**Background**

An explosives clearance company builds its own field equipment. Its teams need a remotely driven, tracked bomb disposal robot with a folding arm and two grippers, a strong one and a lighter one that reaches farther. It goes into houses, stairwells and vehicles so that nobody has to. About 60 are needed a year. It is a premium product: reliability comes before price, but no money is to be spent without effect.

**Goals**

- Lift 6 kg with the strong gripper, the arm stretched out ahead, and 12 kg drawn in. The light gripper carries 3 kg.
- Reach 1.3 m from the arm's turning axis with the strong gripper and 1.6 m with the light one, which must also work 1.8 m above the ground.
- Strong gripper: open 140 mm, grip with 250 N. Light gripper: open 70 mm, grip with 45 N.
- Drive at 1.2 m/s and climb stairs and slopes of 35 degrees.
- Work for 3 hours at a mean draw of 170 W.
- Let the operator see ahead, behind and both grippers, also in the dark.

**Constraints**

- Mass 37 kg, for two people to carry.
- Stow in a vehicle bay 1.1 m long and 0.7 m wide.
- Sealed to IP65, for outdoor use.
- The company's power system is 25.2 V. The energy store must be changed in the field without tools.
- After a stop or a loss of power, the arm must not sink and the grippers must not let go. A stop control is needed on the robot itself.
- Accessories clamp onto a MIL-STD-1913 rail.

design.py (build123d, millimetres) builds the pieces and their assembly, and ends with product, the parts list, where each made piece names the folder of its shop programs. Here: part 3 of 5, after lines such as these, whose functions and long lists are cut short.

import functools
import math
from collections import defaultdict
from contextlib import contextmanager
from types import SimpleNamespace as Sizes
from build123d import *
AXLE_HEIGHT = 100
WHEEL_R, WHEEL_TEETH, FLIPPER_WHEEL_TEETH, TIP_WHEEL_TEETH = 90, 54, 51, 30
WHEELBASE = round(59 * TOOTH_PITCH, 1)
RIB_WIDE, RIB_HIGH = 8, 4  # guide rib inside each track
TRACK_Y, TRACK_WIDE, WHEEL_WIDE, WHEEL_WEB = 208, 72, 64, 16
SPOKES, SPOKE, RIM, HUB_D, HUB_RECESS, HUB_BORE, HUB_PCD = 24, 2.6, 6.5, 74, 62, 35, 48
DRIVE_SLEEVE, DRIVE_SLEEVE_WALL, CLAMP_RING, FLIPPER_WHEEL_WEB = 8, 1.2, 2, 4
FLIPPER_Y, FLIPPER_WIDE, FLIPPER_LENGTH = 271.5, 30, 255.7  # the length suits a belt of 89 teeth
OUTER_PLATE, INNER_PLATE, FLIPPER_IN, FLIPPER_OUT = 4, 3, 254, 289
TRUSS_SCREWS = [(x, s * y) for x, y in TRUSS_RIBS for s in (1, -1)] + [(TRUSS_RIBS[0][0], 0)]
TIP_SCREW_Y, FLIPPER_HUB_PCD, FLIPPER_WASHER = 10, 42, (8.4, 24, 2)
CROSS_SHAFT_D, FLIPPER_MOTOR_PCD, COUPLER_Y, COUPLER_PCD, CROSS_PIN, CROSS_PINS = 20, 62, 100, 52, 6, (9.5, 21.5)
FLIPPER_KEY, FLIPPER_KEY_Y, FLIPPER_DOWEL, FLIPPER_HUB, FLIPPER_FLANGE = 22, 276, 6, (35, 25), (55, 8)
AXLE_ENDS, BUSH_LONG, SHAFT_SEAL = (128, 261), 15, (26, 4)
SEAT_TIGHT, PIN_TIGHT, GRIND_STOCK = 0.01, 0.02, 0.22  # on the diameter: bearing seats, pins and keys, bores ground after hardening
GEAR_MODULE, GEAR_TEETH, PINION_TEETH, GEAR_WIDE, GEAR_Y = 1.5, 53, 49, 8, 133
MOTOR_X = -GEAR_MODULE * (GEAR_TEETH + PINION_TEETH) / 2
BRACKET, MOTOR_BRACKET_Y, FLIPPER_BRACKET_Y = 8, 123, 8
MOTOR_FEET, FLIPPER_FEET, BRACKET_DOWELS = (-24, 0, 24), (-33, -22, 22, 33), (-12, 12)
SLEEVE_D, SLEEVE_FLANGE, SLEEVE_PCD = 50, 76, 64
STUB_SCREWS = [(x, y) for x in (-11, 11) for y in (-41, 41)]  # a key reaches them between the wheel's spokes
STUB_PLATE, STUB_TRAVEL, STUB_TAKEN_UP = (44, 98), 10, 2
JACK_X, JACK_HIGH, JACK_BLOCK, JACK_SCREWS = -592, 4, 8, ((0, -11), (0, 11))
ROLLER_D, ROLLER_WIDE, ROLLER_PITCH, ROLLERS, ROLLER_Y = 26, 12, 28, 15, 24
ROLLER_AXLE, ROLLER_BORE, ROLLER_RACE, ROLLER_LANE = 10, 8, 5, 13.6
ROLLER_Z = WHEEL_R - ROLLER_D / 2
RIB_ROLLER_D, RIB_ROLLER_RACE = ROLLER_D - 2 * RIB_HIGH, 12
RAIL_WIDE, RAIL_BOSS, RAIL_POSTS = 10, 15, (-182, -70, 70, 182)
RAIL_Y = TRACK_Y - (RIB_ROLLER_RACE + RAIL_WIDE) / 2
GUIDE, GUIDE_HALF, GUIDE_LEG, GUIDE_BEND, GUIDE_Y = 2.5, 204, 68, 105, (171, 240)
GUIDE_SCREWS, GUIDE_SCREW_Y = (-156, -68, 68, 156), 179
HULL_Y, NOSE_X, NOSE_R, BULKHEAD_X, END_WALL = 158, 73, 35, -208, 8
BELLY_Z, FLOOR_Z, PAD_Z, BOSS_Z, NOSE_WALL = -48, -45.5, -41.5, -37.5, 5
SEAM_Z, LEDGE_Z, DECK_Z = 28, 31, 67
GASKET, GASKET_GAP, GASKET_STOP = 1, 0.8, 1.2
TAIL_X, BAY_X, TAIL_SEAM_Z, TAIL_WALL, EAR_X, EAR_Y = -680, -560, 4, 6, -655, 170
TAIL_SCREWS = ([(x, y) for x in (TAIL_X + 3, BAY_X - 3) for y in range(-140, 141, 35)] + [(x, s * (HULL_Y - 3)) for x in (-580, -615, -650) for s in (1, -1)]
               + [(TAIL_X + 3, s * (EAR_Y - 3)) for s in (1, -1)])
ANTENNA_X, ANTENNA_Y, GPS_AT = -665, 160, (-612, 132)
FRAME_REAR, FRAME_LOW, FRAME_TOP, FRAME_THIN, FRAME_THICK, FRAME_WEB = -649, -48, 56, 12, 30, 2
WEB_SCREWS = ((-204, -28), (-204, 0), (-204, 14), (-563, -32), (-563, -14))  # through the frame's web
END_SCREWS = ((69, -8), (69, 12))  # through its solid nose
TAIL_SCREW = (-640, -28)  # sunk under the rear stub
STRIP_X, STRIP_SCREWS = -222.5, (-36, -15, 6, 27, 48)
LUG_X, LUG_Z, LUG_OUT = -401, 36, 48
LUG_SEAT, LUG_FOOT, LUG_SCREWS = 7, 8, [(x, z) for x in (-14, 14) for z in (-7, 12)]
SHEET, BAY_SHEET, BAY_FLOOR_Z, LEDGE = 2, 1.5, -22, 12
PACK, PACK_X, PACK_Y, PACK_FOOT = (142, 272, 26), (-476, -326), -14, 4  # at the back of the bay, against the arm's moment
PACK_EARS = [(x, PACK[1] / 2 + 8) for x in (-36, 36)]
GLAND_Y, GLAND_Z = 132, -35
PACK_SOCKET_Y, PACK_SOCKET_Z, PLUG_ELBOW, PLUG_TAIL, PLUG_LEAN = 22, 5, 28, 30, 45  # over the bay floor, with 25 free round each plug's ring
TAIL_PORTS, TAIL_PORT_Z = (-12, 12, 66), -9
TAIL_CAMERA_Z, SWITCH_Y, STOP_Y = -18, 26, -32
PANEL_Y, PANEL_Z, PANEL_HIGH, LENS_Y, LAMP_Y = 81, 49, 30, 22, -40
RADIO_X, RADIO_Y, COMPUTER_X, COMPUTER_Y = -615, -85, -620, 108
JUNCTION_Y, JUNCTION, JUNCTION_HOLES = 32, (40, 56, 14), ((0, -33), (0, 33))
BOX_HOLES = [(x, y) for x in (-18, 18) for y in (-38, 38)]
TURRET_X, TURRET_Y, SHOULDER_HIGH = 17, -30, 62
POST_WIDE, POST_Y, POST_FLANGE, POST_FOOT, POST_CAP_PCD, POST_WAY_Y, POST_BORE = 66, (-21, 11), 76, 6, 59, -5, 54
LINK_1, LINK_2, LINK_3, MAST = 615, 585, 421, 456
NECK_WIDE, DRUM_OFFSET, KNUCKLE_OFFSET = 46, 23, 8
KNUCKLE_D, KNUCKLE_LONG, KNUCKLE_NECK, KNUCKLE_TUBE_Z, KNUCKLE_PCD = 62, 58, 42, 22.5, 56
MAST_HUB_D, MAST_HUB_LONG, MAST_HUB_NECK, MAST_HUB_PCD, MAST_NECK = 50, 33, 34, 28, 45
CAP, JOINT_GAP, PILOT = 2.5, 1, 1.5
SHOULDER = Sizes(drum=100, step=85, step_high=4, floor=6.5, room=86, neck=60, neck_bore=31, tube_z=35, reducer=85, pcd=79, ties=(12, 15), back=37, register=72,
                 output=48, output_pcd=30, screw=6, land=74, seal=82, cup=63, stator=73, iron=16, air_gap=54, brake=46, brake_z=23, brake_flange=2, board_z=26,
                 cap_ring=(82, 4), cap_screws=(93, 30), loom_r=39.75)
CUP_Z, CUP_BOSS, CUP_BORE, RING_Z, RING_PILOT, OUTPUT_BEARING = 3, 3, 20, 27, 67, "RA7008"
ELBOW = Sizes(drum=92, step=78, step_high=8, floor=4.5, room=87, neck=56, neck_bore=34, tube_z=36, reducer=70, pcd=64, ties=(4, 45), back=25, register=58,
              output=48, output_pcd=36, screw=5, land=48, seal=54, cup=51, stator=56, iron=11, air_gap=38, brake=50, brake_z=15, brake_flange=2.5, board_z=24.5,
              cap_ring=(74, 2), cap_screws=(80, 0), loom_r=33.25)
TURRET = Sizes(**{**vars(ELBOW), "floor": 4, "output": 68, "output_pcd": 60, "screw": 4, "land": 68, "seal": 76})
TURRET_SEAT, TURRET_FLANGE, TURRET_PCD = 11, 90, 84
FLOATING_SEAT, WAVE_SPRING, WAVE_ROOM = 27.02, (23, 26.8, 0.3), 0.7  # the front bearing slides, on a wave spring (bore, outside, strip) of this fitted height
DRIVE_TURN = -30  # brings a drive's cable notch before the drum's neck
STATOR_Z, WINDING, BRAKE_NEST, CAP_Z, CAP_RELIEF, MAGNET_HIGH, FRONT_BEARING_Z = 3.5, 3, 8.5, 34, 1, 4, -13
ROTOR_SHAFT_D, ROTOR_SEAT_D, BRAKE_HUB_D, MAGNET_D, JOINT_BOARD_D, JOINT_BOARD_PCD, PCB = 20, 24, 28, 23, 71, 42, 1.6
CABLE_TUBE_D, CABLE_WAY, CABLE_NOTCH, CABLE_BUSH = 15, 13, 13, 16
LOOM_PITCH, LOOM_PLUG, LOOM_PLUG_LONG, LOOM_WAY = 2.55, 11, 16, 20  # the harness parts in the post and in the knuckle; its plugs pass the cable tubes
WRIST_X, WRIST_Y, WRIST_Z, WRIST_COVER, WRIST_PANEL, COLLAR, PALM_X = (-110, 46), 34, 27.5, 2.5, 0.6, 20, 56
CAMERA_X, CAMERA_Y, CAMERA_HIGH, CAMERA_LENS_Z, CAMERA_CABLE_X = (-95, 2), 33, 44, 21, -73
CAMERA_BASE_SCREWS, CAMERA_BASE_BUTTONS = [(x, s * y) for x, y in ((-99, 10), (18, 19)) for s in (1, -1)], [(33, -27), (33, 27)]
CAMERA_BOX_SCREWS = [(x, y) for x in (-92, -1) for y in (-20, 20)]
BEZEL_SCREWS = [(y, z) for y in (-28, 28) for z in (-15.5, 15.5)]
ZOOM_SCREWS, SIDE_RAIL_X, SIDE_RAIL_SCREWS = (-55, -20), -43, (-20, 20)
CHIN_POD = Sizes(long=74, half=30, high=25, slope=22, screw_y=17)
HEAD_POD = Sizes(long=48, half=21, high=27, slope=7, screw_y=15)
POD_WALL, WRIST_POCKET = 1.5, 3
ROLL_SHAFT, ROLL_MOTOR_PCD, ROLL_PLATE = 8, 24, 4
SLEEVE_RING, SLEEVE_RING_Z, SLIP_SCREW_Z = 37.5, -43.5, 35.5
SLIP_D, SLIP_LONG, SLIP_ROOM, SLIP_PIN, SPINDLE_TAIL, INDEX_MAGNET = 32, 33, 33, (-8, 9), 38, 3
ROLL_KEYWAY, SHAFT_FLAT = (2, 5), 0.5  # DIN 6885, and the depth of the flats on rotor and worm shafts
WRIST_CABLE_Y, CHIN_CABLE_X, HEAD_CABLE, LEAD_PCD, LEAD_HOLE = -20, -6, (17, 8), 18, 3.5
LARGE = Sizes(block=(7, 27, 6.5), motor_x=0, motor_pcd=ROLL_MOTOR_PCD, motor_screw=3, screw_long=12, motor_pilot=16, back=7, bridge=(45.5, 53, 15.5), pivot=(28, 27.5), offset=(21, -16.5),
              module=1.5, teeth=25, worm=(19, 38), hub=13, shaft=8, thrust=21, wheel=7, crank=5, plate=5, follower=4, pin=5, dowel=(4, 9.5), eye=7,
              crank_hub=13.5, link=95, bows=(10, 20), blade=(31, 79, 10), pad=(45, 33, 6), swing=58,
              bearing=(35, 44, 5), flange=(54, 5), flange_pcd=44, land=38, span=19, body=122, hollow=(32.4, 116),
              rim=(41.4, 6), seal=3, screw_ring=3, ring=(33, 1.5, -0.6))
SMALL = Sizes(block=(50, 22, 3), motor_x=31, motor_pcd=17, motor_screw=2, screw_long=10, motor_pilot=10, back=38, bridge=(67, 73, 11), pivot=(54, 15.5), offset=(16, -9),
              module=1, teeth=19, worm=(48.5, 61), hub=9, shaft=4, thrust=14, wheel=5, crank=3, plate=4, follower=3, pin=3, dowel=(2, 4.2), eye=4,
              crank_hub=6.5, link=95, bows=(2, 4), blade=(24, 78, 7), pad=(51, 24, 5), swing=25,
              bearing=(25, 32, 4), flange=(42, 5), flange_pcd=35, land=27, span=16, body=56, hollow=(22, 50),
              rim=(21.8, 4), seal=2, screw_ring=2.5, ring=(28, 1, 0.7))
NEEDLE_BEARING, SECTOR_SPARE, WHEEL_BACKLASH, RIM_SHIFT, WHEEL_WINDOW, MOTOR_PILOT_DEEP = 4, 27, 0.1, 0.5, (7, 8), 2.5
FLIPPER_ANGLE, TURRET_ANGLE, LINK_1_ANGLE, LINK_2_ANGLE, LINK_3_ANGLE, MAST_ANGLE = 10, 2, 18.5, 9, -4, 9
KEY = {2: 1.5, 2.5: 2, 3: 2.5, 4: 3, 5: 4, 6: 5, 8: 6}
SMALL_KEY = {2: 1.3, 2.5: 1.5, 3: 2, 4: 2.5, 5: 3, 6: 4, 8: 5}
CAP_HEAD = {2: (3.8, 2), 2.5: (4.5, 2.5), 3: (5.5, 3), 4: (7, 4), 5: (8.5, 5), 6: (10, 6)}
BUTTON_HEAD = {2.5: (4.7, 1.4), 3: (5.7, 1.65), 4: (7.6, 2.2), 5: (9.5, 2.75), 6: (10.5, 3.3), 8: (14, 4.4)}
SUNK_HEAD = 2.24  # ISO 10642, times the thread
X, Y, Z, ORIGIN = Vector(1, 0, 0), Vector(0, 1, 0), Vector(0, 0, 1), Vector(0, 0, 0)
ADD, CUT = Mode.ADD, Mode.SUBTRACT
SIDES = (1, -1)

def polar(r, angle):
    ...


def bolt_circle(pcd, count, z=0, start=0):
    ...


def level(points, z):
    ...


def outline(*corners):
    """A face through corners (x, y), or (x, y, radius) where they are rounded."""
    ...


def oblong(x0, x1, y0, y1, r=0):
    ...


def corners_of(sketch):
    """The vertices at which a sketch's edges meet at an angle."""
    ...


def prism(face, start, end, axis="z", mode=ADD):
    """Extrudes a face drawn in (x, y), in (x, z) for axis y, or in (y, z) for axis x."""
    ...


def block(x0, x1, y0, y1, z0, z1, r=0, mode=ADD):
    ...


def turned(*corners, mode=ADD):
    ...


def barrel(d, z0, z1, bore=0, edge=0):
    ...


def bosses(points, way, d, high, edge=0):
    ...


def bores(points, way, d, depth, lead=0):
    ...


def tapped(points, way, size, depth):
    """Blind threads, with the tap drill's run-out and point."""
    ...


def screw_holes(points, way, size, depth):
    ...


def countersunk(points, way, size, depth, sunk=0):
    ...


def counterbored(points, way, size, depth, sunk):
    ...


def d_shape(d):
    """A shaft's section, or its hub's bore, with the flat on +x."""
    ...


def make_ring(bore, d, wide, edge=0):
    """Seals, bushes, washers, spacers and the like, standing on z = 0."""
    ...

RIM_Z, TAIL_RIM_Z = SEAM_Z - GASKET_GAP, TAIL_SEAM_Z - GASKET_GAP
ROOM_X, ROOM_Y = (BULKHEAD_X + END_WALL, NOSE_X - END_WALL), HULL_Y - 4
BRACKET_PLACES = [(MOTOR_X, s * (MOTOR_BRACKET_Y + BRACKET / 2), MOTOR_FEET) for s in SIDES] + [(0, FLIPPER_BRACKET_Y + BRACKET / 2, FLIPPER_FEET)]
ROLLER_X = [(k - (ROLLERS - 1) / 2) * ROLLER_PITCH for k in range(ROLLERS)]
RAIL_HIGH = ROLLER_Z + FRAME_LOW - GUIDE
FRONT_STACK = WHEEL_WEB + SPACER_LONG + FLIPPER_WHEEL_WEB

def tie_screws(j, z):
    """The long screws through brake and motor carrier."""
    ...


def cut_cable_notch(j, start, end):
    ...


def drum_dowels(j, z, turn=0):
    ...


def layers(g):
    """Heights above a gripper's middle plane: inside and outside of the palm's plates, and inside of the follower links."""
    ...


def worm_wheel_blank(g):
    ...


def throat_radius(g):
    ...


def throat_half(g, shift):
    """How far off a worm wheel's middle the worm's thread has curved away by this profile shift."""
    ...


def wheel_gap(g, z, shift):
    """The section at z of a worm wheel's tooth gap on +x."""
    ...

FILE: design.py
def sector_outline(g, hand):
    """A worm wheel keeps its teeth only where they meet the worm. They stay inside the palm, and the rest is a smooth hub."""
    far, pitch, phase = g.module * g.teeth, 360 / g.teeth, (1 + hand) / 4
    start, end = ((round(a / pitch - phase) + phase) * pitch for a in (-g.swing - SECTOR_SPARE, SECTOR_SPARE))  # both ends lie in a gap
    with BuildSketch() as shape:
        Circle(g.crank_hub)
        add(outline((0, 0), *[polar(hand * far, start + (end - start) * k / 3) for k in range(4)]))
        fillet([v for v in corners_of(shape.sketch_local) if Vector(v).length < far - 1], 2.2)
    return shape.sketch


def make_worm_wheel(g, hand, toothed=True):
    """A nitrided steel sector, whose throated teeth wrap the worm and touch it along a line. The left finger's has a tooth on +x, the right one's a gap on -x"""
    sector = sector_outline(g, hand)
    with BuildPart() as gap:
        loft([wheel_gap(g, math.copysign(throat_half(g, shift), k), shift) for k in range(-2, 3) for shift in [RIM_SHIFT * k * k / 4]])
        for s in SIDES:  # beside the throat the teeth run straight out
            loft([wheel_gap(g, s * z, RIM_SHIFT) for z in (throat_half(g, RIM_SHIFT), g.wheel)])
    with BuildPart() as wheel:
        turned(*worm_wheel_blank(g))
        prism(sector, -g.wheel, g.wheel, mode=Mode.INTERSECT)
        if toothed:
            Torus(g.pivot[1], throat_radius(g), mode=CUT)
            with PolarLocations(0, g.teeth, 180 / g.teeth):
                add(gap.part, mode=CUT)
        bores([(s * g.dowel[1], 0, -g.wheel) for s in SIDES], Z, g.dowel[0] - PIN_TIGHT, 2 * g.wheel)
        if g is LARGE:
            bores([(0, s * WHEEL_WINDOW[1], -g.wheel) for s in SIDES], Z, WHEEL_WINDOW[0], 2 * g.wheel)
    return wheel.part


def make_large_left_worm_wheel():
    return make_worm_wheel(LARGE, 1)


def make_large_right_worm_wheel():
    return make_worm_wheel(LARGE, -1)


def make_small_left_worm_wheel():
    return make_worm_wheel(SMALL, 1)


def make_small_right_worm_wheel():
    return make_worm_wheel(SMALL, -1)


def make_finger_link(g, crank):
    """One side of a finger's parallelogram, bowed toward +y. The crank is dowelled to the worm wheel."""
    thick, bow = (g.crank, g.bows[0]) if crank else (g.follower, g.bows[1])
    spine = Edge.make_three_point_arc((0, 0), (g.link / 2, bow), (g.link, 0))
    with BuildPart() as link:
        with BuildSketch() as shape:
            SlotArc(spine, 2 * g.eye)
            if crank:
                Circle(g.crank_hub)
                fillet(corners_of(shape.sketch_local), 12)
            elif g is LARGE:
                for part in ((0.15, 0.44), (0.56, 0.85)):
                    SlotArc(spine.trim(*part), 5, mode=CUT)
        extrude(amount=thick)
        bores([ORIGIN, (g.link, 0, 0)], Z, g.pin - 0.02, thick)
        if crank:
            bores([(0, s * g.dowel[1], 0) for s in SIDES], Z, g.dowel[0] - 0.02, thick)
        if crank and g is LARGE:  # a post ties the two cranks at their middle
            bores([(g.link / 2, bow, 0)], Z, g.pin - 0.02, thick)
    return link.part


def make_large_finger_crank():
    return make_finger_link(LARGE, True)


def make_large_finger_link():
    return make_finger_link(LARGE, False)


def make_small_finger_crank():
    return make_finger_link(SMALL, True)


def make_small_finger_link():
    return make_finger_link(SMALL, False)


def make_jaw(g):
    """A finger's tip, about its outer pin. The tongue lies between the cranks; the blade carries a pad on each face."""
    (ox, oy), r, (start, end, thick), (_, high, _) = g.offset, g.eye, g.blade, layers(g)
    inner = oy - r
    with BuildPart() as jaw:
        prism(outline((-r, r, r - 1), (-r, -r / 2, r / 2), (ox - r / 2, inner, r / 2), (end, inner, 1), (end, inner + thick, 2), (start, inner + thick, 5.5), (ox / 2, r, r)), -high, high)
        relief = Location((0, 0), math.degrees(math.atan2(oy, ox))) * oblong(-30, r + 1.5, -30, 30)
        for s in SIDES:
            prism(relief, s * (g.wheel - 0.2), s * high, mode=CUT)
        prism(oblong(r + 3, start - 1, -high / 2 - 1, high / 2 + 1, 3.5), oy + g.pin / 2 + 1.5, r, "y", CUT)
        bores([(0, 0, -high), (ox, oy, -high)], Z, g.pin + 0.03, 2 * high)
        if g is LARGE:  # lightened under the outer pad
            bores([(end - 8 - 11 * k, inner + thick, z) for k in range(4) for z in (-10.5, 0, 10.5)], -Y, 8.5, thick - 3)
    return jaw.part


def make_large_jaw():
    return make_jaw(LARGE)


def make_small_jaw():
    return make_jaw(SMALL)


def make_jaw_pad(g):
    """A rubber pad, ribbed along its length, on z = 0."""
    (long, wide, ribs), high = g.pad, g.pivot[1] + g.offset[1] - g.eye
    pitch = wide / ribs
    with BuildPart() as pad:
        block(0, long, -wide / 2, wide / 2, 0, high / 2)
        with BuildSketch() as section:
            with Locations((0, 0.75 * high)), GridLocations(pitch, 0, ribs, 1):
                Trapezoid(0.7 * pitch, high / 2, 75)
        prism(section.sketch, 0, long, "x")
    return pad.part


def make_large_jaw_pad():
    return make_jaw_pad(LARGE)


def make_small_jaw_pad():
    return make_jaw_pad(SMALL)


# ---------------------------------------------------------------- camera housings

def make_camera_base():
    with BuildPart() as base:
        block(-104, 44, -CAMERA_Y, CAMERA_Y, 0, CAP, 3)
        countersunk(level(CAMERA_BASE_SCREWS, CAP), -Z, 2.5, CAP)
        screw_holes(level(CAMERA_BASE_BUTTONS, 0), Z, 2.5, CAP)
        countersunk(level(CAMERA_BOX_SCREWS, 0) + [(x, 0, 0) for x in ZOOM_SCREWS], Z, 2.5, CAP)
        bores([(CAMERA_CABLE_X, WRIST_CABLE_Y, 0)], Z, 11.5, CAP)
    return base.part


def make_camera_box():
    """The hood of the zoom camera over the large gripper, open below."""
    rear, front = CAMERA_X
    with BuildPart() as box:
        prism(outline((rear, 0), (front, 0), (front, CAMERA_HIGH), (rear + 12, CAMERA_HIGH, 8), (rear, CAMERA_HIGH - 14, 8)), -CAMERA_Y, CAMERA_Y, "y")
        fillet([e for e in box.edges() if abs(e.center().Y) > CAMERA_Y - 0.1 and e.center().Z > 1 and e.center().X < front - 1], 3)
        for wall, roof in ((15, POD_WALL), (6, 11)):  # the room steps down under the sloped back
            block(rear + wall, front - 6, 4 - CAMERA_Y, CAMERA_Y - 2, 0, CAMERA_HIGH - roof, 5.5, CUT)
        block(rear + 2, rear + 25, -16, 16, 0, CAMERA_HIGH - 15, 5.5, CUT)
        prism(oblong(SIDE_RAIL_X - 1, SIDE_RAIL_X + 13, CAMERA_LENS_Z + 8, CAMERA_HIGH + 9, 6.5), -CAMERA_Y, 1.5 - CAMERA_Y, "y", CUT)
        bores([(front, 0, CAMERA_LENS_Z)], -X, 28, 6)
        bores([(front, s * 22, CAMERA_LENS_Z) for s in SIDES], -X, 3.4, 7)
        tapped(level(CAMERA_BOX_SCREWS, 0), Z, 2.5, 6.5)
        tapped([(front, y, CAMERA_LENS_Z + z) for y, z in BEZEL_SCREWS], -X, 2, 5)
        bores([(SIDE_RAIL_X + x, -CAMERA_Y, CAMERA_LENS_Z) for x in SIDE_RAIL_SCREWS], Y, 3, 4)
    return box.part


def make_camera_bezel():
    with BuildPart() as bezel:
        block(-32, 32, -19.5, 19.5, 0, 4, 3)
        bores([(0, 0, 4)], -Z, 33, 3, 0.8)
        bores([ORIGIN], Z, 26, 1)
        for s in SIDES:
            block(s * 19, s * 27, -11.5, 11.5, 1.5, 4, 2.2, CUT)
            bores([(s * 22, 0, 0)], Z, 3.4, 2)
        countersunk(level(BEZEL_SCREWS, 4), -Z, 2, 4)
    return bezel.part


def make_pod(p):
    """A small camera's hood, open on z = 0 and sloped behind. The camera is screwed into its front wall."""
    with BuildPart() as pod:
        prism(outline((0, 0), (p.long, 0), (p.long, p.high, 4), (p.slope, p.high, 5), (0, 4, 5)), -p.half, p.half, "y")
        fillet([e for e in pod.edges() if abs(e.center().Y) > p.half - 0.1 and e.center().Z > 0.2], 2)
        for high in (p.high - POD_WALL, 16, 9):  # the room steps down under the slope, and reaches forward between the screws
            block(round(3 + p.slope * (high - 4) / (p.high - 4)), p.long - 9, POD_WALL - p.half, p.half - POD_WALL, 0, high, 5.5, CUT)
        block(p.long - 25, p.long - 5, 4 - p.screw_y, p.screw_y - 4, 0, p.high - POD_WALL, 5.5, CUT)
        bores([(p.long, 0, p.high / 2)], -X, 12, 10)
        counterbored([(p.long - 5, s * p.screw_y, p.high) for s in SIDES], -Z, 2.5, p.high, p.high - 15)
    return pod.part


def make_chin_pod():
    return make_pod(CHIN_POD)


def make_head_pod():
    return make_pod(HEAD_POD)


# ---------------------------------------------------------------- bought parts


@functools.cache
def make_screw(standard, size, long):
    """A socket screw, from the face that bears on the work; countersunk and set screws from their top."""
    tip = [(0, -long), (size, -long, 0.12 * size)]
    with BuildPart() as screw:
        if standard == "ISO4762":
            (head, top), key = CAP_HEAD[size], KEY[size]
            turned(*tip, (size, 0), (head, 0), (head, top, size / 10), (0, top))
        elif standard == "ISO7380":
            (head, top), key = BUTTON_HEAD[size], SMALL_KEY[size]
            turned(*tip, (size, 0), (head, 0), (head, 0.15 * top), (0.85 * head, 0.55 * top), (0.52 * head, top), (0, top))
        elif standard == "ISO10642":
            top, key = 0, SMALL_KEY[size]
            turned(*tip, (size, (1 - SUNK_HEAD) * size / 2), (SUNK_HEAD * size, 0), (0, 0))
        else:
            top, key = 0, size / 2
            turned(*tip, (size, 0), (0, 0))
        prism(outline(*[polar(key / math.sqrt(3), 60 * k) for k in range(6)]), top - 0.38 * size, top, mode=CUT)
    return screw.part


def make_road_roller():
    """An acetal tyre on a sealed ball bearing 688."""
    half = [(ROLLER_BORE, ROLLER_RACE / 2), (10.4, ROLLER_RACE / 2), (10.4, 2), (14.5, 2), (14.5, ROLLER_WIDE / 2), (ROLLER_D, ROLLER_WIDE / 2, 1)]
    with BuildPart() as roller:
        turned(*half, *[(d, -z, *edge) for d, z, *edge in half[::-1]])
    return roller.part


def make_rib_roller():
    """An acetal tyre on a sealed ball bearing with a long inner ring. It runs on the track's rib, and carries the belt's middle."""
    half = [(ROLLER_AXLE, RIB_ROLLER_RACE / 2), (11.6, RIB_ROLLER_RACE / 2), (11.6, 2), (14, 2), (14, RIB_WIDE / 2), (RIB_ROLLER_D, RIB_WIDE / 2, 0.5)]
    with BuildPart() as roller:
        turned(*half, *[(d, -z, *edge) for d, z, *edge in half[::-1]])
    return roller.part


def make_thumb_screw():
    with BuildPart() as screw:  # DIN 653, M3 x 8
        turned((0, -8), (3, -8, 0.4), (3, 0), (12, 0, 0.3), (12, 2.5, 0.3), (0, 2.5))
    return screw.part


def make_dowel(d, long):
    return make_ring(0, d, long, d / 10)


def hexagon(flats):
    return outline(*[polar(flats / math.sqrt(3), 60 * k) for k in range(6)])


def make_nut(size, flats, high):
    with BuildPart() as nut:
        prism(hexagon(flats), 0, high)
        bores([ORIGIN], Z, size, high)
    return nut.part


def make_key(wide, high, long):
    with BuildPart() as key:  # DIN 6885 A
        block(-long / 2, long / 2, -wide / 2, wide / 2, 0, high, wide / 2 - 0.01)
    return key.part


def make_o_ring(bore, cord=1.5):
    with BuildPart() as ring:
        Torus((bore + cord) / 2, cord / 2)
    return ring.part


BEARINGS = {"6704": (20, 27, 4, 6), "RA7008": (70, 86, 8, 100), "6902": (15, 28, 7, 16), "6705": (25, 32, 4, 7), "6806": (30, 42, 7, 24), "6707": (35, 44, 5, 15)}  # bore, outside, width, grams


def make_race(name, outer):
    bore, d, wide, _ = BEARINGS[name]
    parting = round(bore + 0.32 * (d - bore), 1)
    return make_ring(parting + 0.1, d, wide, 0.3) if outer else make_ring(bore, parting, wide)


def make_circlip(groove, d, thick):
    with BuildPart() as clip:
        barrel(d, 0, thick, groove)
        block(0, d, -1.5, 1.5, 0, thick, mode=CUT)
    return clip.part


def reducer_holes(j):
    """The tapped holes of a flat unit's ring: points, direction, thread and depth."""
    front = [] if j is TURRET else [(bolt_circle(j.pcd, 12, j.floor), Z, 3, 10)]
    return front + [(tie_screws(j, j.back), -Z, 3, 7.8 if j is TURRET else 9)]


def output_holes(j):
    count, start = (12, 0) if j is TURRET else (8, 22.5)
    return [(bolt_circle(j.output_pcd, count, -JOINT_GAP - PILOT, start), Z, j.screw, 11 if j is TURRET else 12)]


def roller_row(j, play=0):
    """Corners of a flat unit's output, from its face to the cup's mouth, with its row of crossed rollers."""
    if j is TURRET:
        row = [(j.output, TURRET_SEAT), (70, TURRET_SEAT), (76, TURRET_SEAT + 3), (70, TURRET_SEAT + 6 + play), (j.cup + 4, TURRET_SEAT + 6 + play)]
        row[:2] = [(d, z - play) for d, z in row[:2]]
    else:
        row = [(j.output, j.floor + 1), (j.output + 6, j.floor + 4), (j.output, j.floor + 7), (j.output, j.back - 11 - play), (j.cup + 4, j.back - 11 - play)]
    return [(d + play, z) for d, z in row] + [(j.cup + 4 + play, j.back - (PILOT if play else 2))]


def make_circular_spline(j):
    """The fixed ring of a flat strain wave unit, with the outer race of its crossed-roller bearing."""
    inside = [(j.register, j.back), (j.register, j.back - PILOT), *roller_row(j, 0.2)[::-1], (j.output + 0.2, j.floor)]
    with BuildPart() as ring:
        if j is TURRET:
            turned((j.seal - 0.04, j.floor, 0.4), (j.seal - 0.04, TURRET_SEAT), (TURRET_FLANGE, TURRET_SEAT), (TURRET_FLANGE, j.back), *inside)
            screw_holes(bolt_circle(TURRET_PCD, 12, TURRET_SEAT), Z, 3, j.back)
        else:
            turned((j.reducer, j.floor, 0.5), (j.reducer, j.back), *inside)
            bores(drum_dowels(j, j.floor, DRIVE_TURN), Z, 4.1, 6)
        for hole in reducer_holes(j):
            bores(*hole)
    return ring.part


def make_flexspline(j):
    """That unit's output flange with the flexspline's short cup."""
    face, b, bore = -JOINT_GAP - PILOT, j.back, CABLE_TUBE_D + 0.1
    top, floor = b + FRONT_BEARING_Z + 3.5, b + FRONT_BEARING_Z - WAVE_ROOM
    with BuildPart() as output:
        turned((CABLE_WAY, face, 1), (j.output, face, 0.4), *roller_row(j), (j.cup, b - 2), (j.cup, top), (FLOATING_SEAT, top, 0.3), (FLOATING_SEAT, floor),
               (bore, floor), (bore, b - 23), (CABLE_WAY, b - 23))
        for hole in output_holes(j):
            bores(*hole)
    return output.part


def make_gear_ring():
    """The circular spline of the size 25 set."""
    j, teeth = SHOULDER, SHOULDER.cup + 0.3
    with BuildPart() as ring:
        turned((teeth, RING_Z - 3), (RING_PILOT, RING_Z - 3, 0.4), (RING_PILOT, RING_Z), (j.reducer, RING_Z, 0.4), (j.reducer, j.back), (j.register, j.back), (j.register, j.back - PILOT), (teeth, j.back - PILOT))
        screw_holes(tie_screws(j, RING_Z), Z, 3, j.back)
    return ring.part


def make_gear_cup():
    """Its flexspline."""
    j, mouth = SHOULDER, SHOULDER.back - 2
    with BuildPart() as cup:
        turned((CUP_BORE + 0.03, CUP_Z), (40, CUP_Z), (40, CUP_Z + 1), (j.cup, CUP_Z + 1), (j.cup, mouth), (j.cup - 1.4, mouth), (j.cup - 1.4, CUP_Z + 1.7), (40, CUP_Z + 1.7),
               (40, CUP_Z + CUP_BOSS), (CUP_BORE + 0.03, CUP_Z + CUP_BOSS))
        screw_holes(bolt_circle(j.output_pcd, 8, CUP_Z, 22.5), Z, j.screw, CUP_BOSS)
    return cup.part


def make_wave_generator(j):
    hub, d = ROTOR_SHAFT_D + 2, j.cup - (1.6 if j is SHOULDER else 0.2)
    with BuildPart() as wave:
        turned((0, -9), (hub, -9), (hub, -8.5), (d, -8.5), (d, -2), (hub, -2), (hub, -PILOT), (0, -PILOT))
        prism(d_shape(ROTOR_SHAFT_D + 0.04), -9, 0, mode=CUT)
    return wave.part


def make_brake_hub():
    with BuildPart() as hub:
        barrel(BRAKE_HUB_D, 0, 7)
        prism(d_shape(ROTOR_SHAFT_D + 0.04), 0, 7, mode=CUT)
    return hub.part


def make_wave_spring():
    """Three waves, drawn 0.15 into the seat's floor and into the bearing's outer ring."""
    bore, d, strip = WAVE_SPRING
    rise = (WAVE_ROOM - strip) / 2
    rims = [Edge.make_spline([(*polar(across / 2, a), rise + (rise + 0.15) * math.cos(math.radians(3 * a))) for a in range(0, 360, 15)], periodic=True) for across in (bore, d)]
    with BuildPart() as spring:
        add(Solid.extrude(Face.make_surface_from_curves(*rims), Z * strip))
    return spring.part


def make_stator(j):
    with BuildPart() as stator:
        barrel(j.stator, STATOR_Z, STATOR_Z + j.iron, j.air_gap)
        if j is SHOULDER:  # its end windings
            barrel(j.stator - 5, STATOR_Z - WINDING + 0.5, STATOR_Z + j.iron + WINDING, j.air_gap + 1)
        bores(bolt_circle((j.stator + j.air_gap) / 2 - 1.5, 12), Z, 5, j.brake_z)
    return stator.part


def make_rotor(j):
    with BuildPart() as rotor:
        barrel(j.air_gap - 0.8, 4.8, STATOR_Z + j.iron, ROTOR_SEAT_D)
        if j is SHOULDER:  # its rim is as long as the stator's iron, and hollow for the brake
            barrel(j.air_gap - 0.8, STATOR_Z, 4.8, j.brake + 1.5)
            turned((0, 14.5), (27, 14.5), (27, BRAKE_NEST - 1), (j.brake + 1.5, BRAKE_NEST - 1), (j.brake + 1.5, j.brake_z), (0, j.brake_z), mode=CUT)
    return rotor.part


def brake_holes(j):
    return bolt_circle(JOINT_BOARD_PCD, 3, j.board_z, 60), -Z, 2.5, 6


def make_brake(j):
    """A spring-applied brake on its flange, whose three posts carry the driver board."""
    with BuildPart() as brake:
        barrel(j.reducer - 0.4, j.brake_z, j.brake_z + j.brake_flange, BRAKE_HUB_D + 0.6)
        barrel(j.brake, BRAKE_NEST if j is SHOULDER else j.brake_z, j.board_z - 1, BRAKE_HUB_D + 0.6)
        cut_cable_notch(j, j.brake_z, j.brake_z + 3)
        bosses(brake_holes(j)[0], -Z, 5, 1)
        bores(*brake_holes(j))
        screw_holes(tie_screws(j, j.brake_z), Z, 3, j.brake_flange)
    return brake.part


# Gearmotors and actuators stand behind their face, z = 0: body steps (diameter, length), pilot, shaft, hollow bore and tapped holes.
TRACK_MOTOR = Sizes(body=((52, 60), (60, 38), (45, 20)), pilot=(32, 3), shaft=12, hollow=0, holes=(bolt_circle(42, 4, 0, 45), -Z, 4, 10))
FLIPPER_MOTOR = Sizes(body=((80, 36), (90, 46)), pilot=(48, 3), shaft=22, hollow=22, holes=(bolt_circle(FLIPPER_MOTOR_PCD, 12, 0, 15), -Z, 4, 10))
ROLL_MOTOR = Sizes(body=((32, 55), (22, 42)), pilot=(16, 2), shaft=ROLL_SHAFT, hollow=0, holes=(bolt_circle(ROLL_MOTOR_PCD, 2), -Z, 3, 6))
LARGE_MOTOR = Sizes(body=((32, 50), (26, 62)), pilot=(16, 2), shaft=LARGE.shaft, hollow=0, holes=(bolt_circle(LARGE.motor_pcd, 2, 0, 90), -Z, 3, 6))
SMALL_MOTOR = Sizes(body=((22, 31), (16, 46)), pilot=(10, 2), shaft=SMALL.shaft, hollow=0, holes=(bolt_circle(SMALL.motor_pcd, 2, 0, 90), -Z, 2, 5))
PAN_MOTOR = Sizes(body=((22, 42),), pilot=None, shaft=10, hollow=5, holes=(bolt_circle(17, 3), -Z, 2, 5))
FLIPPER_OUTPUT_Z = FLIPPER_BRACKET_Y + BRACKET - COUPLER_Y
FLIPPER_OUTPUT_HOLES = (bolt_circle(COUPLER_PCD, 12, FLIPPER_OUTPUT_Z, 15), Z, 4, 9)
MAST_OUTPUT_HOLES = (bolt_circle(MAST_HUB_PCD, 4, 7, 45), -Z, 3, 8)


def make_motor_case(m):
    with BuildPart() as case:
        z = 0
        for d, long in m.body:
            barrel(d, z - long, z, m.hollow, 0.5)
            z -= long
        if m.pilot:
            barrel(m.pilot[0], 0, m.pilot[1], m.hollow)
        bores([(0, 0, -10)], Z, m.shaft + 0.1, 15)
        bores([(0, 0, -10.1)], Z, m.shaft + 2.2, 2.2)
        bores(*m.holes)
        if m is FLIPPER_MOTOR:  # its output is at the far end
            turned((0, z), (64.2, z), (64.2, z + 9.9), (72.2, z + 9.9), (72.2, z + 16.1), (0, z + 16.1), mode=CUT)
    return case.part


def make_motor_shaft(m, long, start, key=None):
    """A gearmotor's output shaft. From start on, it has on +x a flat, or else the key for a keyway (width, floor)."""
    with BuildPart() as shaft:
        turned((m.hollow, -10), (m.shaft + 2, -10), (m.shaft + 2, -8), (m.shaft, -8), (m.shaft, long, 0.4), (m.hollow, long))
        if key:
            block(0, key[1] - 0.2, -key[0] / 2, key[0] / 2, start, long - 1)
        else:
            block(m.shaft / 2 - SHAFT_FLAT, m.shaft, -5, 5, start, long, mode=CUT)
    return shaft.part


def make_flipper_output():
    z = FLIPPER_OUTPUT_Z
    with BuildPart() as output:
        turned((22, z), (64, z, 0.5), (64, z + 12), (72, z + 12), (72, z + 18), (22, z + 18))
        bores(*FLIPPER_OUTPUT_HOLES)
    return output.part


def make_mast_actuator():
    with BuildPart() as case:
        turned((8, -30), (50, -30, 0.5), (50, 0), (KNUCKLE_D, 0), (KNUCKLE_D, 3), (36.2, 3), (36.2, -4.9), (40.2, -4.9), (40.2, -8.1), (8, -8.1))
        screw_holes(bolt_circle(KNUCKLE_PCD, 6), Z, 3, 3)
    return case.part


def make_mast_output():
    with BuildPart() as output:
        turned((8, -8), (40, -8), (40, -5), (36, -5), (36, 7, 0.4), (8, 7))
        bores(*MAST_OUTPUT_HOLES)
    return output.part


def make_slip_ring():
    """The brush housing of a through-bore slip ring; its pin keeps it from turning."""
    with BuildPart() as ring:
        turned((16.2, 0), (SLIP_D, 0, 0.5), (SLIP_D, SLIP_LONG, 0.5), (21.2, SLIP_LONG), (21.2, SLIP_LONG - 2.9), (23.2, SLIP_LONG - 2.9), (23.2, 2.9), (16.2, 2.9))
        bosses([(*SLIP_PIN, 0)], -Z, 2, 6)
    return ring.part


SLIP_SCREW_HOLE = ([(-10.5, 0, SLIP_SCREW_Z)], X, 3, 5)


def make_slip_ring_rotor():
    with BuildPart() as rotor:
        turned((12.05, 0), (16, 0), (16, 3), (23, 3), (23, SLIP_LONG - 3), (21, SLIP_LONG - 3), (21, SPINDLE_TAIL), (12.05, SPINDLE_TAIL, 0.5))
        bores(*SLIP_SCREW_HOLE)
    return rotor.part


def make_battery():
    """Stands on a foot at each end, near the frames; its ears drop over two pegs."""
    long, wide, high = PACK
    with BuildPart() as pack:
        block(-long / 2, long / 2, -wide / 2, wide / 2, 0, high, 6)
        block(-long, long, 8 - wide / 2, wide / 2 - 8, 0, PACK_FOOT, mode=CUT)
        for x, y in PACK_EARS:
            block(x - 8, x + 8, y - 14, y + 7, PACK_FOOT, PACK_FOOT + 3, 4)
        bores(level(PACK_EARS, PACK_FOOT), Z, 6.6, 3, 0.5)
    return pack.part


def make_battery_socket():
    with BuildPart() as socket:  # IEC 61076-2-111, M12 L-coded
        turned((0, -12), (12, -12, 0.5), (12, 0), (16, 0), (16, 2), (12, 2), (12, 10, 0.5), (9, 10), (9, 3), (0, 3))
    return socket.part


def make_battery_plug():
    """Angled toward +x."""
    with BuildPart() as plug:
        turned((0, 9), (12, 9), (12, 0), (19, 0, 0.5), (19, 14, 0.5), (17, 14), (17, PLUG_ELBOW + 9, 1), (0, PLUG_ELBOW + 9))
        bosses([(0, 0, PLUG_ELBOW)], X, 14, PLUG_TAIL, 1.5)
    return plug.part


def make_loom_connector():
    d, long = LOOM_PLUG, LOOM_PLUG_LONG
    with BuildPart() as pair:
        turned((0, 0), (d, 0, 1.5), (d, long - 0.3), (d - 1, long), (d, long + 0.3), (d, 2 * long, 1.5), (0, 2 * long))
    return pair.part


def make_stop_button():
    with BuildPart() as button:
        turned((0, -26), (15, -26), (15, -14), (16, -14), (16, 0), (21, 0), (21, 3), (14, 3), (14, 11), (30, 11, 1), (30, 20, 3), (0, 20))
    return button.part


def make_module(plate, case, holes):
    """An electronic unit in a case on its mounting plate."""
    with BuildPart() as module:
        block(-plate[0] / 2, plate[0] / 2, -plate[1] / 2, plate[1] / 2, 0, 3, 3)
        block(-case[0] / 2, case[0] / 2, -case[1] / 2, case[1] / 2, 3, case[2], 2)
        screw_holes(level(holes, 0), Z, 3, 3)
    return module.part


def make_fitting(long, high, recess):
    """A camera, socket or switch with an M12 x 1 body behind its sealed flange."""
    with BuildPart() as fitting:
        turned((0, -long), (12, -long, 0.5), (12, 0), (16, 0), (16, 1.5), (13, 1.5), (13, high), (9, high), (9, high - recess), (0, high - recess))
    return fitting.part


def make_gland():
    with BuildPart() as gland:
        turned((6.5, -8), (12, -8), (12, 5.5), (16.8, 5.5), (16.8, 16), (12, 22), (6.5, 22))
        prism(hexagon(15), 0, 3.5)
        bores([ORIGIN], Z, 6.5, 4)
    return gland.part


def make_grommet(bore, hole, long, head):
    """A push-in rubber grommet; its head lies on z = 0."""
    with BuildPart() as grommet:
        turned((bore, -long), (hole + 0.2, -long, 0.4), (hole + 0.2, 0), (hole + 2.7, 0), (hole + 2.7, head, 0.3), (bore, head))
    return grommet.part


def make_antenna(foot, foot_high, rod, high):
    with BuildPart() as antenna:
        turned((0, -8), (6, -8), (6, 0), (8.6, 0), (8.6, GASKET_GAP), (11.4, GASKET_GAP), (11.4, 0), (foot + 1, 0), (foot + 1, 70, 1), (foot - 1, 70), (foot - 1, 74), (foot, 74), (foot, foot_high, 2), (rod, foot_high),
               (rod, high - 14), (rod + 2, high - 14), (rod + 2, high, 2), (0, high))
    return antenna.part


def make_slab(long, wide, high, r):
    with BuildPart() as slab:
        block(-long / 2, long / 2, -wide / 2, wide / 2, 0, high, r)
    return slab.part


def make_lamp(long, wide, high, r, lenses):
    with BuildPart() as lamp:
        block(-long / 2, long / 2, -wide / 2, wide / 2, 0, high, r)
        bosses(level(lenses, high), Z, 5.5, 1, 0.8)
    return lamp.part


ZOOM_HOLES = ([(x, 0, 0) for x in ZOOM_SCREWS], Z, 2.5, 7)


def make_zoom_camera():
    with BuildPart() as camera:
        block(-64, -12, -16, 16, 0, 38, 2)
        bosses([(-12, 0, CAMERA_LENS_Z)], X, 27, 7, 1)
        bores(*ZOOM_HOLES)
    return camera.part


def make_side_rail():
    """MIL-STD-1913 rail."""
    half = [(7.8, 0), (7.8, 3), (10.6, 5.8), (10.6, 6.4), (7.8, 9.2)]
    with BuildPart() as rail:
        prism(outline(*half, *[(-y, z) for y, z in half[::-1]]), -30, 30, "x")
        for x in range(-20, 21, 10):
            block(x - 2.6, x + 2.6, -11, 11, 6.2, 10, mode=CUT)
        counterbored([(x, 0, 9.2) for x in SIDE_RAIL_SCREWS], -Z, 3, 10, 5.2)
    return rail.part


# ---------------------------------------------------------------- fitting: where each copy sits, on which body, and in which order

places, bodies, joins, order = defaultdict(list), defaultdict(list), [], [[]]
joints, stops, couples, loops, drives, cables, standard_parts = [], [], [], [], [], [], {}
SCREW_NAMES = {"ISO4762": "Cap screw", "ISO7380": "Button screw", "ISO10642": "Countersunk screw", "ISO4026": "Set screw"}
CAP_SCREW, BUTTON, SUNK, SET_SCREW = SCREW_NAMES


class Mount:
    """A frame on one of the robot's bodies."""

    def __init__(self, body, frame):
        self.body, self.frame = body, frame

    def at(self, origin=ORIGIN, z=Z, x=None, turn=0, body=None):
        x = x if x is not None else Y if abs(Vector(z).X) > 0.9 else X
        return Mount(body or self.body, self.frame * Plane(origin, x, z).location * Rot(0, 0, turn))

    def up(self, high, **more):
        return self.at((0, 0, high), **more)

    def pitched(self, origin, angle, body):
        return Mount(body, self.frame * Pos(*origin) * Rot(0, -angle, 0))

    def point(self, p=ORIGIN):
        return [round(v, 4) for v in (self.frame * Pos(*p)).position]

    def way(self, v=Z):
        return [round(c, 7) for c in (self.frame * Pos(*v)).position - self.frame.position]

    def step(self, copies, way=Z, travel=40, path=None, **how):
        move = {"path": [self.way(leg) for leg in path]} if path else {} if how else {"from": self.way(way), "travel": travel}
        order[-1].append({"put": copies, **move, **how})

    def copy(self, piece, *joined):
        places[piece].append(self.frame)
        name = f"{piece}-{len(places[piece])}"
        bodies[self.body].append(name)
        joins.extend([name, other, kind] for kind, other in joined)
        return name

    def put(self, piece, *joined, **move):
        name = self.copy(piece, *joined)
        self.step([name], **move)
        return name

    def screws(self, standard, size, long, points, head=Z, sunk=0, path=None):
        piece = f"{SCREW_NAMES[standard]} M{size}x{long}, thread lock"
        standard_parts[piece] = f"{standard} M{size}x{long}"
        self.step([self.at(p, head).copy(piece) for p in points], head, long + sunk + 1, path)

    def dowel(self, d, long, *joined):
        piece = f"Dowel pin {d}x{long}"
        standard_parts[piece] = f"ISO2338 {d}x{long}"
        return self.up(-long / 2).put(piece, *[("press", other) for other in joined], travel=long + 8)

    def bearing(self, name, shaft_body, seat=None, shaft=None, **move):
        """Its outer ring sits on this body. Returns both rings."""
        rings = [self.copy(f"Bearing {name} outer ring", *[("press", seat)] * bool(seat)),
                 self.at(body=shaft_body).copy(f"Bearing {name} inner ring", *[("press", shaft)] * bool(shaft))]
        self.step(rings, **move)
        return rings

    @contextmanager
    def group(self, name, **move):
        order.append([])
        yield
        steps = order.pop()
        order[-1].append({"group": name, "steps": steps})
        self.step([f"@{name}"], **move)

    def hinge(self, name, on, axis=Z, limits=None):
        joints.append({"name": name, "type": "hinge", "on": on, "moves": self.body, "at": self.point(), "axis": self.way(axis), **({"range": limits} if limits else {})})


def drive(joint, by, rated, peak, speed, brake=True):
    drives.append({"joint": joint, "by": by, "rated": rated, "peak": peak, "speed": speed, "brake": brake})


SHOULDER_Y = POST_Y[1] + JOINT_GAP
LINK_1_Y = SHOULDER_Y + SHOULDER.tube_z
KNUCKLE_Y = LINK_1_Y + SHOULDER.tube_z + JOINT_GAP
LINK_2_Y = KNUCKLE_Y + KNUCKLE_TUBE_Z
LINK_3_Y = LINK_2_Y - ELBOW.tube_z - JOINT_GAP - WRIST_Y
MAST_Y = KNUCKLE_Y + KNUCKLE_LONG + 7 - PILOT
SIDE_NAMES = {1: "left", -1: "right"}

hull = Mount("hull", Pos(0, 0, AXLE_HEIGHT))
flippers = hull.pitched(ORIGIN, FLIPPER_ANGLE, "flippers")
turret = hull.at((TURRET_X, TURRET_Y, DECK_Z + JOINT_GAP), turn=TURRET_ANGLE, body="turret")
link_1 = turret.pitched((0, 0, SHOULDER_HIGH), -LINK_1_ANGLE, "link 1")

link_2 = link_1.pitched((-LINK_1, 0, 0), LINK_1_ANGLE + LINK_2_ANGLE, "link 2")
link_3 = link_2.pitched((LINK_2, LINK_3_Y, DRUM_OFFSET - KNUCKLE_OFFSET), LINK_3_ANGLE - LINK_2_ANGLE, "link 3")
mast = link_2.pitched((0, MAST_Y, 0), MAST_ANGLE - LINK_2_ANGLE, "mast")
mast_end = mast.at((MAST, MAST_HUB_LONG / 2, 0), X)
mast_head = mast_end.up(JOINT_GAP, body="mast head")
large_palm = link_3.at((PALM_X, 0, 0), body="large palm")
small_palm = link_3.at((-LINK_3, 0, 0), x=-X, body="small palm")
turret_seat = hull.at((TURRET_X, TURRET_Y, DECK_Z), -Z, -X)
shoulder_drum = link_1.at((0, SHOULDER_Y, 0), Y, -X)
elbow_1_drum = link_1.at((-LINK_1, LINK_1_Y + SHOULDER.tube_z, 0), -Y)
elbow_2_drum = link_2.at((LINK_2, LINK_2_Y - ELBOW.tube_z, DRUM_OFFSET - KNUCKLE_OFFSET), Y, -X)
knuckle = link_2.at((0, KNUCKLE_Y, 0), Y)
post_plug = turret.at((0, POST_WAY_Y, 25))
knuckle_plug = knuckle.at((35.5, KNUCKLE_OFFSET, KNUCKLE_TUBE_Z), -X)
camera_base = link_3.up(WRIST_Z)
chin = link_3.at((WRIST_X[1] - CHIN_POD.long, 0, -WRIST_Z), -Z)
nose_panel = hull.at((ROOM_X[1] + GASKET_GAP, 0, PANEL_Z), X)
pack_sockets = [hull.at((BULKHEAD_X, s * PACK_SOCKET_Y, PACK_SOCKET_Z), -X, -Z, -s * PLUG_LEAN) for s in SIDES]
GASKET_SINK = (GASKET - GASKET_GAP) / 2


def fit_side_frame(s):
    side = SIDE_NAMES[s]
    wall = hull.at((0, s * HULL_Y, 0))
    on_wall = lambda points, y: [(x, s * y, z) for x, z in points]
    wall.at((0, -s, 0), s * Y).put("Axle O-ring")
    with hull.group(f"{side} frame", way=s * Y):
        wall.put(f"{side.title()} side frame")
        wall.at((LUG_X, s * LUG_SEAT, LUG_Z), x=s * X).put("Lashing lug", way=Y)
        wall.screws(BUTTON, 5, 16, on_wall([(LUG_X + x, LUG_Z + z) for x, z in LUG_SCREWS], 0), -s * Y)
    wall.screws(BUTTON, 4, 10, on_wall([p for p in WEB_SCREWS if p[0] > BAY_X], FRAME_WEB), s * Y)
    wall.screws(BUTTON, 4, 20, on_wall(END_SCREWS, FRAME_THIN), s * Y)


def fit_rear_housing():
    with hull.group("rear housing", way=-X, travel=140):
        hull.put("Rear housing")
        radio = hull.at((RADIO_X, RADIO_Y, FRAME_LOW + 9.5))
        radio.put("Radio", travel=60)
        radio.screws(BUTTON, 3, 8, level(BOX_HOLES, 3))
        junction = radio.at((0, JUNCTION_Y - RADIO_Y, 0))
        junction.put("Junction block", travel=60)
        junction.screws(BUTTON, 3, 8, level(JUNCTION_HOLES, 3))
        computer = radio.at((COMPUTER_X - RADIO_X, COMPUTER_Y - RADIO_Y, 0), turn=90)
        computer.put("Computer", travel=60)
        computer.screws(BUTTON, 3, 8, level(BOX_HOLES, 3))
        for piece, y in zip(("Tether socket", "Charging socket", "Accessory socket"), TAIL_PORTS):
            hull.at((BAY_X, y, TAIL_PORT_Z), X).put(piece)
        hull.at((BAY_X, GLAND_Y, GLAND_Z), X).put("Cable gland")
        hull.at((TAIL_X, 0, TAIL_CAMERA_Z), -X).put("Camera")
        hull.at((TAIL_X, SWITCH_Y, TAIL_CAMERA_Z), -X).put("Main switch")
        hull.at((TAIL_X, STOP_Y, TAIL_CAMERA_Z), -X).put("Stop button")
        hull.at((TAIL_X + TAIL_WALL, STOP_Y, TAIL_CAMERA_Z), X).put("Stop button nut", path=[Z * 22, Y * 40])
    for s in SIDES:
        hull.screws(BUTTON, 4, 10, [(x, s * (HULL_Y + FRAME_WEB), z) for x, z in WEB_SCREWS if x < BAY_X], s * Y)
        hull.screws(SUNK, 4, 20, [(TAIL_SCREW[0], s * (HULL_Y + FRAME_THIN), TAIL_SCREW[1])], s * Y)
    hull.up(TAIL_RIM_Z - GASKET_SINK).put("Rear gasket", travel=70)
    lid = hull.up(TAIL_SEAM_Z)
    with hull.group("rear lid", travel=80):
        plate = lid.put("Rear lid")
        lid.at((*GPS_AT, SHEET)).put("Satellite antenna", ("glue", plate))
        for s, piece in zip(SIDES, ("Video antenna", "Control antenna")):
            lid.at((ANTENNA_X, s * ANTENNA_Y, SHEET + GASKET_GAP / 2)).put("Antenna O-ring")
            lid.at((ANTENNA_X, s * ANTENNA_Y, SHEET)).put(piece)
            lid.at((ANTENNA_X, s * ANTENNA_Y, 0), -Z).put("Antenna nut")
    lid.screws(BUTTON, 3, 8, level(TAIL_SCREWS, SHEET))


def front_axle(s):
    return flippers.at(z=s * Y, turn=180 / WHEEL_TEETH, body=f"{SIDE_NAMES[s]} front wheel")


def fit_front_axle(s):
    fixed, axle = hull.at(z=s * Y), front_axle(s)
    with fixed.group(f"{SIDE_NAMES[s]} axle sleeve"):
        sleeve = fixed.put("Axle sleeve")
        rings = [fixed.up(148).bearing("6806", axle.body, sleeve, way=-Z)[1], fixed.up(177).bearing("6806", axle.body, sleeve)[1]]
        fixed.up(185.5).put("Axle seal", ("press", sleeve))
    fixed.screws(SUNK, 4, 10, bolt_circle(SLEEVE_PCD, 6, HULL_Y + FRAME_THIN))
    with axle.group(f"{SIDE_NAMES[s]} axle", travel=80):
        shaft = axle.put("Drive axle", *[("press", ring) for ring in rings])
        mouth = axle.up(AXLE_ENDS[1] - SHAFT_SEAL[1])
        axle.up(AXLE_ENDS[0]).put("Cross shaft bush", ("press", shaft), way=-Z)
        mouth.up(-BUSH_LONG).put("Cross shaft bush", ("press", shaft))
        mouth.put("Cross shaft seal", ("press", shaft))
    inward = [-s * Y * 30, Z * 90]
    hull.step([axle.up(GEAR_Y).copy("Axle gear", ("glue", shaft))], path=inward)
    hull.step([axle.up(GEAR_Y - 1.55).copy("Axle circlip")], path=inward)
    axle.up(TRACK_Y).hinge(f"{SIDE_NAMES[s]} track", "hull", s * Z)


def fit_bracket_seals():
    """An O-ring round each screw that comes through the belly."""
    hull.step([hull.at((x + d, y, PAD_Z - GASKET_GAP / 2)).copy("Screw O-ring") for x, y, feet in BRACKET_PLACES for d in feet], travel=80)


def fit_bracket(x, y, feet):
    for d in BRACKET_DOWELS:
        hull.at((x + d, y, BELLY_Z + 5), -Z).dowel(4, 10, "Front housing-1")
    hull.screws(SUNK, 4, 12, [(x + d, y, BELLY_Z) for d in feet], -Z)


def fit_track_drive(s, gear):
    side = SIDE_NAMES[s]
    face = hull.at((MOTOR_X, s * MOTOR_BRACKET_Y, 0), s * Y, -s * X)
    output = face.at(turn=(90 + 90 * s + (s * FLIPPER_ANGLE - 180 / WHEEL_TEETH) * GEAR_TEETH) / PINION_TEETH, body=f"{side} pinion")
    with hull.group(f"{side} track drive", path=[-X * 6, Z * 90]):
        face.put("Motor bracket")
        motor = [face.copy("Track gearmotor"), output.copy("Track gearmotor shaft")]
        face.step(motor, -Z)
        face.screws(CAP_SCREW, 4, 12, bolt_circle(42, 4, BRACKET - 4, 45))
        pinion = output.up(GEAR_Y - MOTOR_BRACKET_Y).put("Motor pinion")
        output.screws(SET_SCREW, 4, 6, [(0, 12, GEAR_Y - MOTOR_BRACKET_Y + 14)], Y)
    fit_bracket(MOTOR_X, s * (MOTOR_BRACKET_Y + BRACKET / 2), MOTOR_FEET)
    output.hinge(f"{side} pinion", "hull", s * Z)
    couples.append({"follows": f"{side} pinion", "drive": f"{side} track", "ratio": -GEAR_TEETH / PINION_TEETH, "between": [pinion, gear]})
    drive(f"{side} track", motor, 12, 30, 890)  # 0.5 N m and 4,500 rpm through 30.3:1; the cord runs at 1.42 m/s


def fit_flipper_drive():
    face = hull.at((0, FLIPPER_BRACKET_Y + BRACKET, 0), -Y)
    shaft = flippers.at(z=Y, x=Z)
    with hull.group("flipper drive", travel=90):
        face.put("Flipper bracket")
        actuator = [face.copy("Flipper actuator"), flippers.at((0, FLIPPER_BRACKET_Y + BRACKET, 0), -Y).copy("Flipper actuator output")]
        face.step(actuator, -Z)
        face.screws(CAP_SCREW, 4, 12, bolt_circle(FLIPPER_MOTOR_PCD, 12, BRACKET - 4, 15))
        shaft.up(COUPLER_Y).put("Shaft coupler")
        shaft.screws(CAP_SCREW, 4, 12, bolt_circle(COUPLER_PCD, 12, COUPLER_Y + 5, 15))
    fit_bracket(*BRACKET_PLACES[-1])
    cross = shaft.put("Cross shaft", travel=580)
    for z in CROSS_PINS:
        shaft.up(COUPLER_Y + z, z=X).dowel(CROSS_PIN, 32, cross)
    flippers.hinge("flippers", "hull", -Y)
    drive("flippers", actuator, 140, 180, 30)  # the clutch limits the peak; the whole weight on the flippers' tips asks 120 N m


def fit_wheel_screws(flange, sleeve, stack, standard, long):
    flange.step([flange.at(p).copy(sleeve) for p in bolt_circle(HUB_PCD, 6)], travel=stack + 30)
    flange.up(stack).put("Wheel clamp ring")
    flange.screws(standard, 5, long, bolt_circle(HUB_PCD, 6, stack + CLAMP_RING))


def fit_belt(middle, piece):
    """A track with the cord bands that it is moulded over. They stretch 0.05 % under the drive's peak pull of 330 N."""
    with middle.group(f"{piece.lower()} {len(places[piece]) + 1}", in_place="wound"):
        cords = [middle.at(z=s * Z).put(f"{piece} cord") for s in SIDES]
        track = middle.put(piece, *[("overmould", cord) for cord in cords], in_place="wound")
    return track


def fit_roller_axle(seat, carrier):
    with seat.group(f"roller axle {len(places['Roller axle']) + 1}"):
        seat.put("Rib roller", ("press", seat.put("Roller axle", ("press", carrier))), way=-Z)


def fit_track(s):
    side = SIDE_NAMES[s]
    guide = hull.at((-WHEELBASE / 2, 0, FRAME_LOW - GUIDE), x=s * X)
    rail = guide.at((0, TRACK_Y, -RAIL_HIGH))
    axles = [rail.at((x, 0, 0), Y) for x in ROLLER_X]
    with hull.group(f"{side} guide", way=s * Y, travel=90):
        bar = rail.at((0, RAIL_Y - TRACK_Y, 0)).put("Roller rail")
        for seat in axles:
            fit_roller_axle(seat, bar)
        guide.put("Track guide")
        guide.screws(BUTTON, 4, 10, [(x, RAIL_Y, GUIDE) for x in RAIL_POSTS])
    guide.screws(BUTTON, 4, 10, [(x, GUIDE_SCREW_Y, 0) for x in GUIDE_SCREWS], -Z)
    strip = hull.at((STRIP_X, s * (HULL_Y + FRAME_THICK), 0), s * Y, -s * X)
    with strip.group(f"{side} return rollers", travel=60):
        top = strip.at((0, ROLLER_Z, TRACK_Y - HULL_Y - FRAME_THICK))
        fit_roller_axle(top, strip.put("Roller strip"))
        for d in SIDES:
            top.up(d * ROLLER_Y, z=d * Z).put("Road roller")
            top.screws(BUTTON, 5, 8, [(0, 0, d * (ROLLER_Y + ROLLER_RACE / 2))], d * Z)
    strip.screws(CAP_SCREW, 4, 12, [(0, y, 4) for y in STRIP_SCREWS])
    for d in SIDES:
        row = [seat.up(d * ROLLER_Y, z=d * Z) for seat in axles]
        row[0].step([seat.copy("Road roller") for seat in row], travel=16)
        rail.screws(BUTTON, 5, 8, [(x, d * (ROLLER_Y + ROLLER_RACE / 2), 0) for x in ROLLER_X], d * Y, path=[d * Y * 14, -Z * 40])
    stub = hull.at((-WHEELBASE, s * (HULL_Y + FRAME_THIN), 0), s * Y)
    idler, axle = stub.at(body=f"{side} rear wheel"), front_axle(s)
    pin = stub.put("Rear stub")
    stub.screws(BUTTON, 5, 16, [(x + STUB_TAKEN_UP, y, 5) for x, y in STUB_SCREWS])
    jack = stub.at((JACK_X + WHEELBASE, 0, 0))
    jack.put("Jack block")
    jack.screws(BUTTON, 4, 16, level(JACK_SCREWS, JACK_BLOCK))
    stub.screws(CAP_SCREW, 4, 25, [(STUB_PLATE[0] / 2 + 25, 0, JACK_HIGH)], X)
    with idler.group(f"{side} idler", travel=50):
        hub = idler.put("Idler hub")
        idler.up(10).bearing("6902", "hull", hub, pin, way=-Z)
        idler.up(40).bearing("6902", "hull", hub, pin)
    stub.up(47).put("Hub washer")
    stub.screws(BUTTON, 6, 25, [(0, 0, 63)], sunk=6)
    middle = TRACK_Y - HULL_Y - FRAME_THIN
    rear = idler.up(middle).put("Main wheel", travel=80)
    fit_wheel_screws(idler.up(middle - WHEEL_WEB / 2), "Rear drive sleeve", WHEEL_WEB, BUTTON, 25)
    front = axle.up(TRACK_Y).put("Main wheel", travel=130)
    # The track is levered on with the stub slid forward, and jacked to 200 N a run. It runs round its wheels, but counts to the hull
    track = fit_belt(stub.up(middle), "Main track")
    idler.up(middle).hinge(f"{side} idler", "hull", s * Z)
    couples.append({"follows": f"{side} idler", "drive": f"{side} track", "between": [rear, front], "belt": track})


def fit_flipper(s):
    side, arm, axle = SIDE_NAMES[s], flippers.at(z=s * Y), front_axle(s)
    low = FLIPPER_Y - FLIPPER_WIDE / 2
    tip, tip_screws = arm.at((FLIPPER_LENGTH, 0, 0)), [(0, d * TIP_SCREW_Y) for d in SIDES]
    wheel = tip.at(turn=180 / TIP_WHEEL_TEETH, body=f"{side} tip wheel")
    axle.up(TRACK_Y + WHEEL_WEB / 2).put("Wheel spacer", travel=90)
    with arm.group(f"{side} flipper", travel=60):
        arm.up(FLIPPER_IN, z=-Z).put("Inner flipper plate")
        arm.up(FLIPPER_IN).put("Flipper truss")
        arm.screws(SUNK, 3, 10, level(TRUSS_SCREWS, FLIPPER_IN - INNER_PLATE), -Z)
        pin = tip.up(FLIPPER_IN).put("Tip axle")
        tip.screws(BUTTON, 4, 12, level(tip_screws, FLIPPER_IN - INNER_PLATE), -Z)
        tip.up(FLIPPER_IN).put("Tip spacer")
        with tip.group(f"{side} tip wheel"):
            small = wheel.up(FLIPPER_Y).put("Tip wheel")
            wheel.up(low).bearing("6806", "flippers", small, pin, way=-Z)
            wheel.up(low + FLIPPER_WIDE - 7).bearing("6806", "flippers", small, pin)
        tip.up(low + FLIPPER_WIDE).put("Tip spacer")
    large = arm.up(FLIPPER_Y, body=axle.body).put("Flipper wheel")
    fit_wheel_screws(axle.up(TRACK_Y - WHEEL_WEB / 2), "Front drive sleeve", FRONT_STACK, CAP_SCREW, 70)
    for d in SIDES:
        flippers.at((0, s * FLIPPER_KEY_Y, d * 6.5), d * Z, Y).put("Flipper key", ("press", "Cross shaft-1"), path=[Z * 4, s * X * 40])
    hub = flippers.at((0, s * (FLIPPER_OUT - FLIPPER_HUB[1]), 0), s * Y, Z).put("Flipper hub")
    for point in bolt_circle(FLIPPER_HUB_PCD, 4, FLIPPER_OUT + OUTER_PLATE - 6):
        arm.at(point).dowel(FLIPPER_DOWEL, 12, hub)
    track = fit_belt(arm.up(FLIPPER_Y), "Flipper track")  # levered on, and tensioned in the plates' slots
    arm.up(FLIPPER_OUT).put("Outer flipper plate")
    face = FLIPPER_OUT + OUTER_PLATE
    arm.screws(BUTTON, 6, 12, bolt_circle(FLIPPER_HUB_PCD, 4, face, 45))
    arm.up(face).put("Flipper washer")
    arm.screws(BUTTON, 8, 16, [(0, 0, face + FLIPPER_WASHER[2])])
    arm.screws(SUNK, 3, 10, level(TRUSS_SCREWS, face))
    tip.screws(BUTTON, 4, 12, level(tip_screws, face))
    wheel.up(FLIPPER_Y).hinge(f"{side} tip", "flippers", s * Z)
    couples.append({"follows": f"{side} tip", "drive": f"{side} track", "between": [small, large], "belt": track})
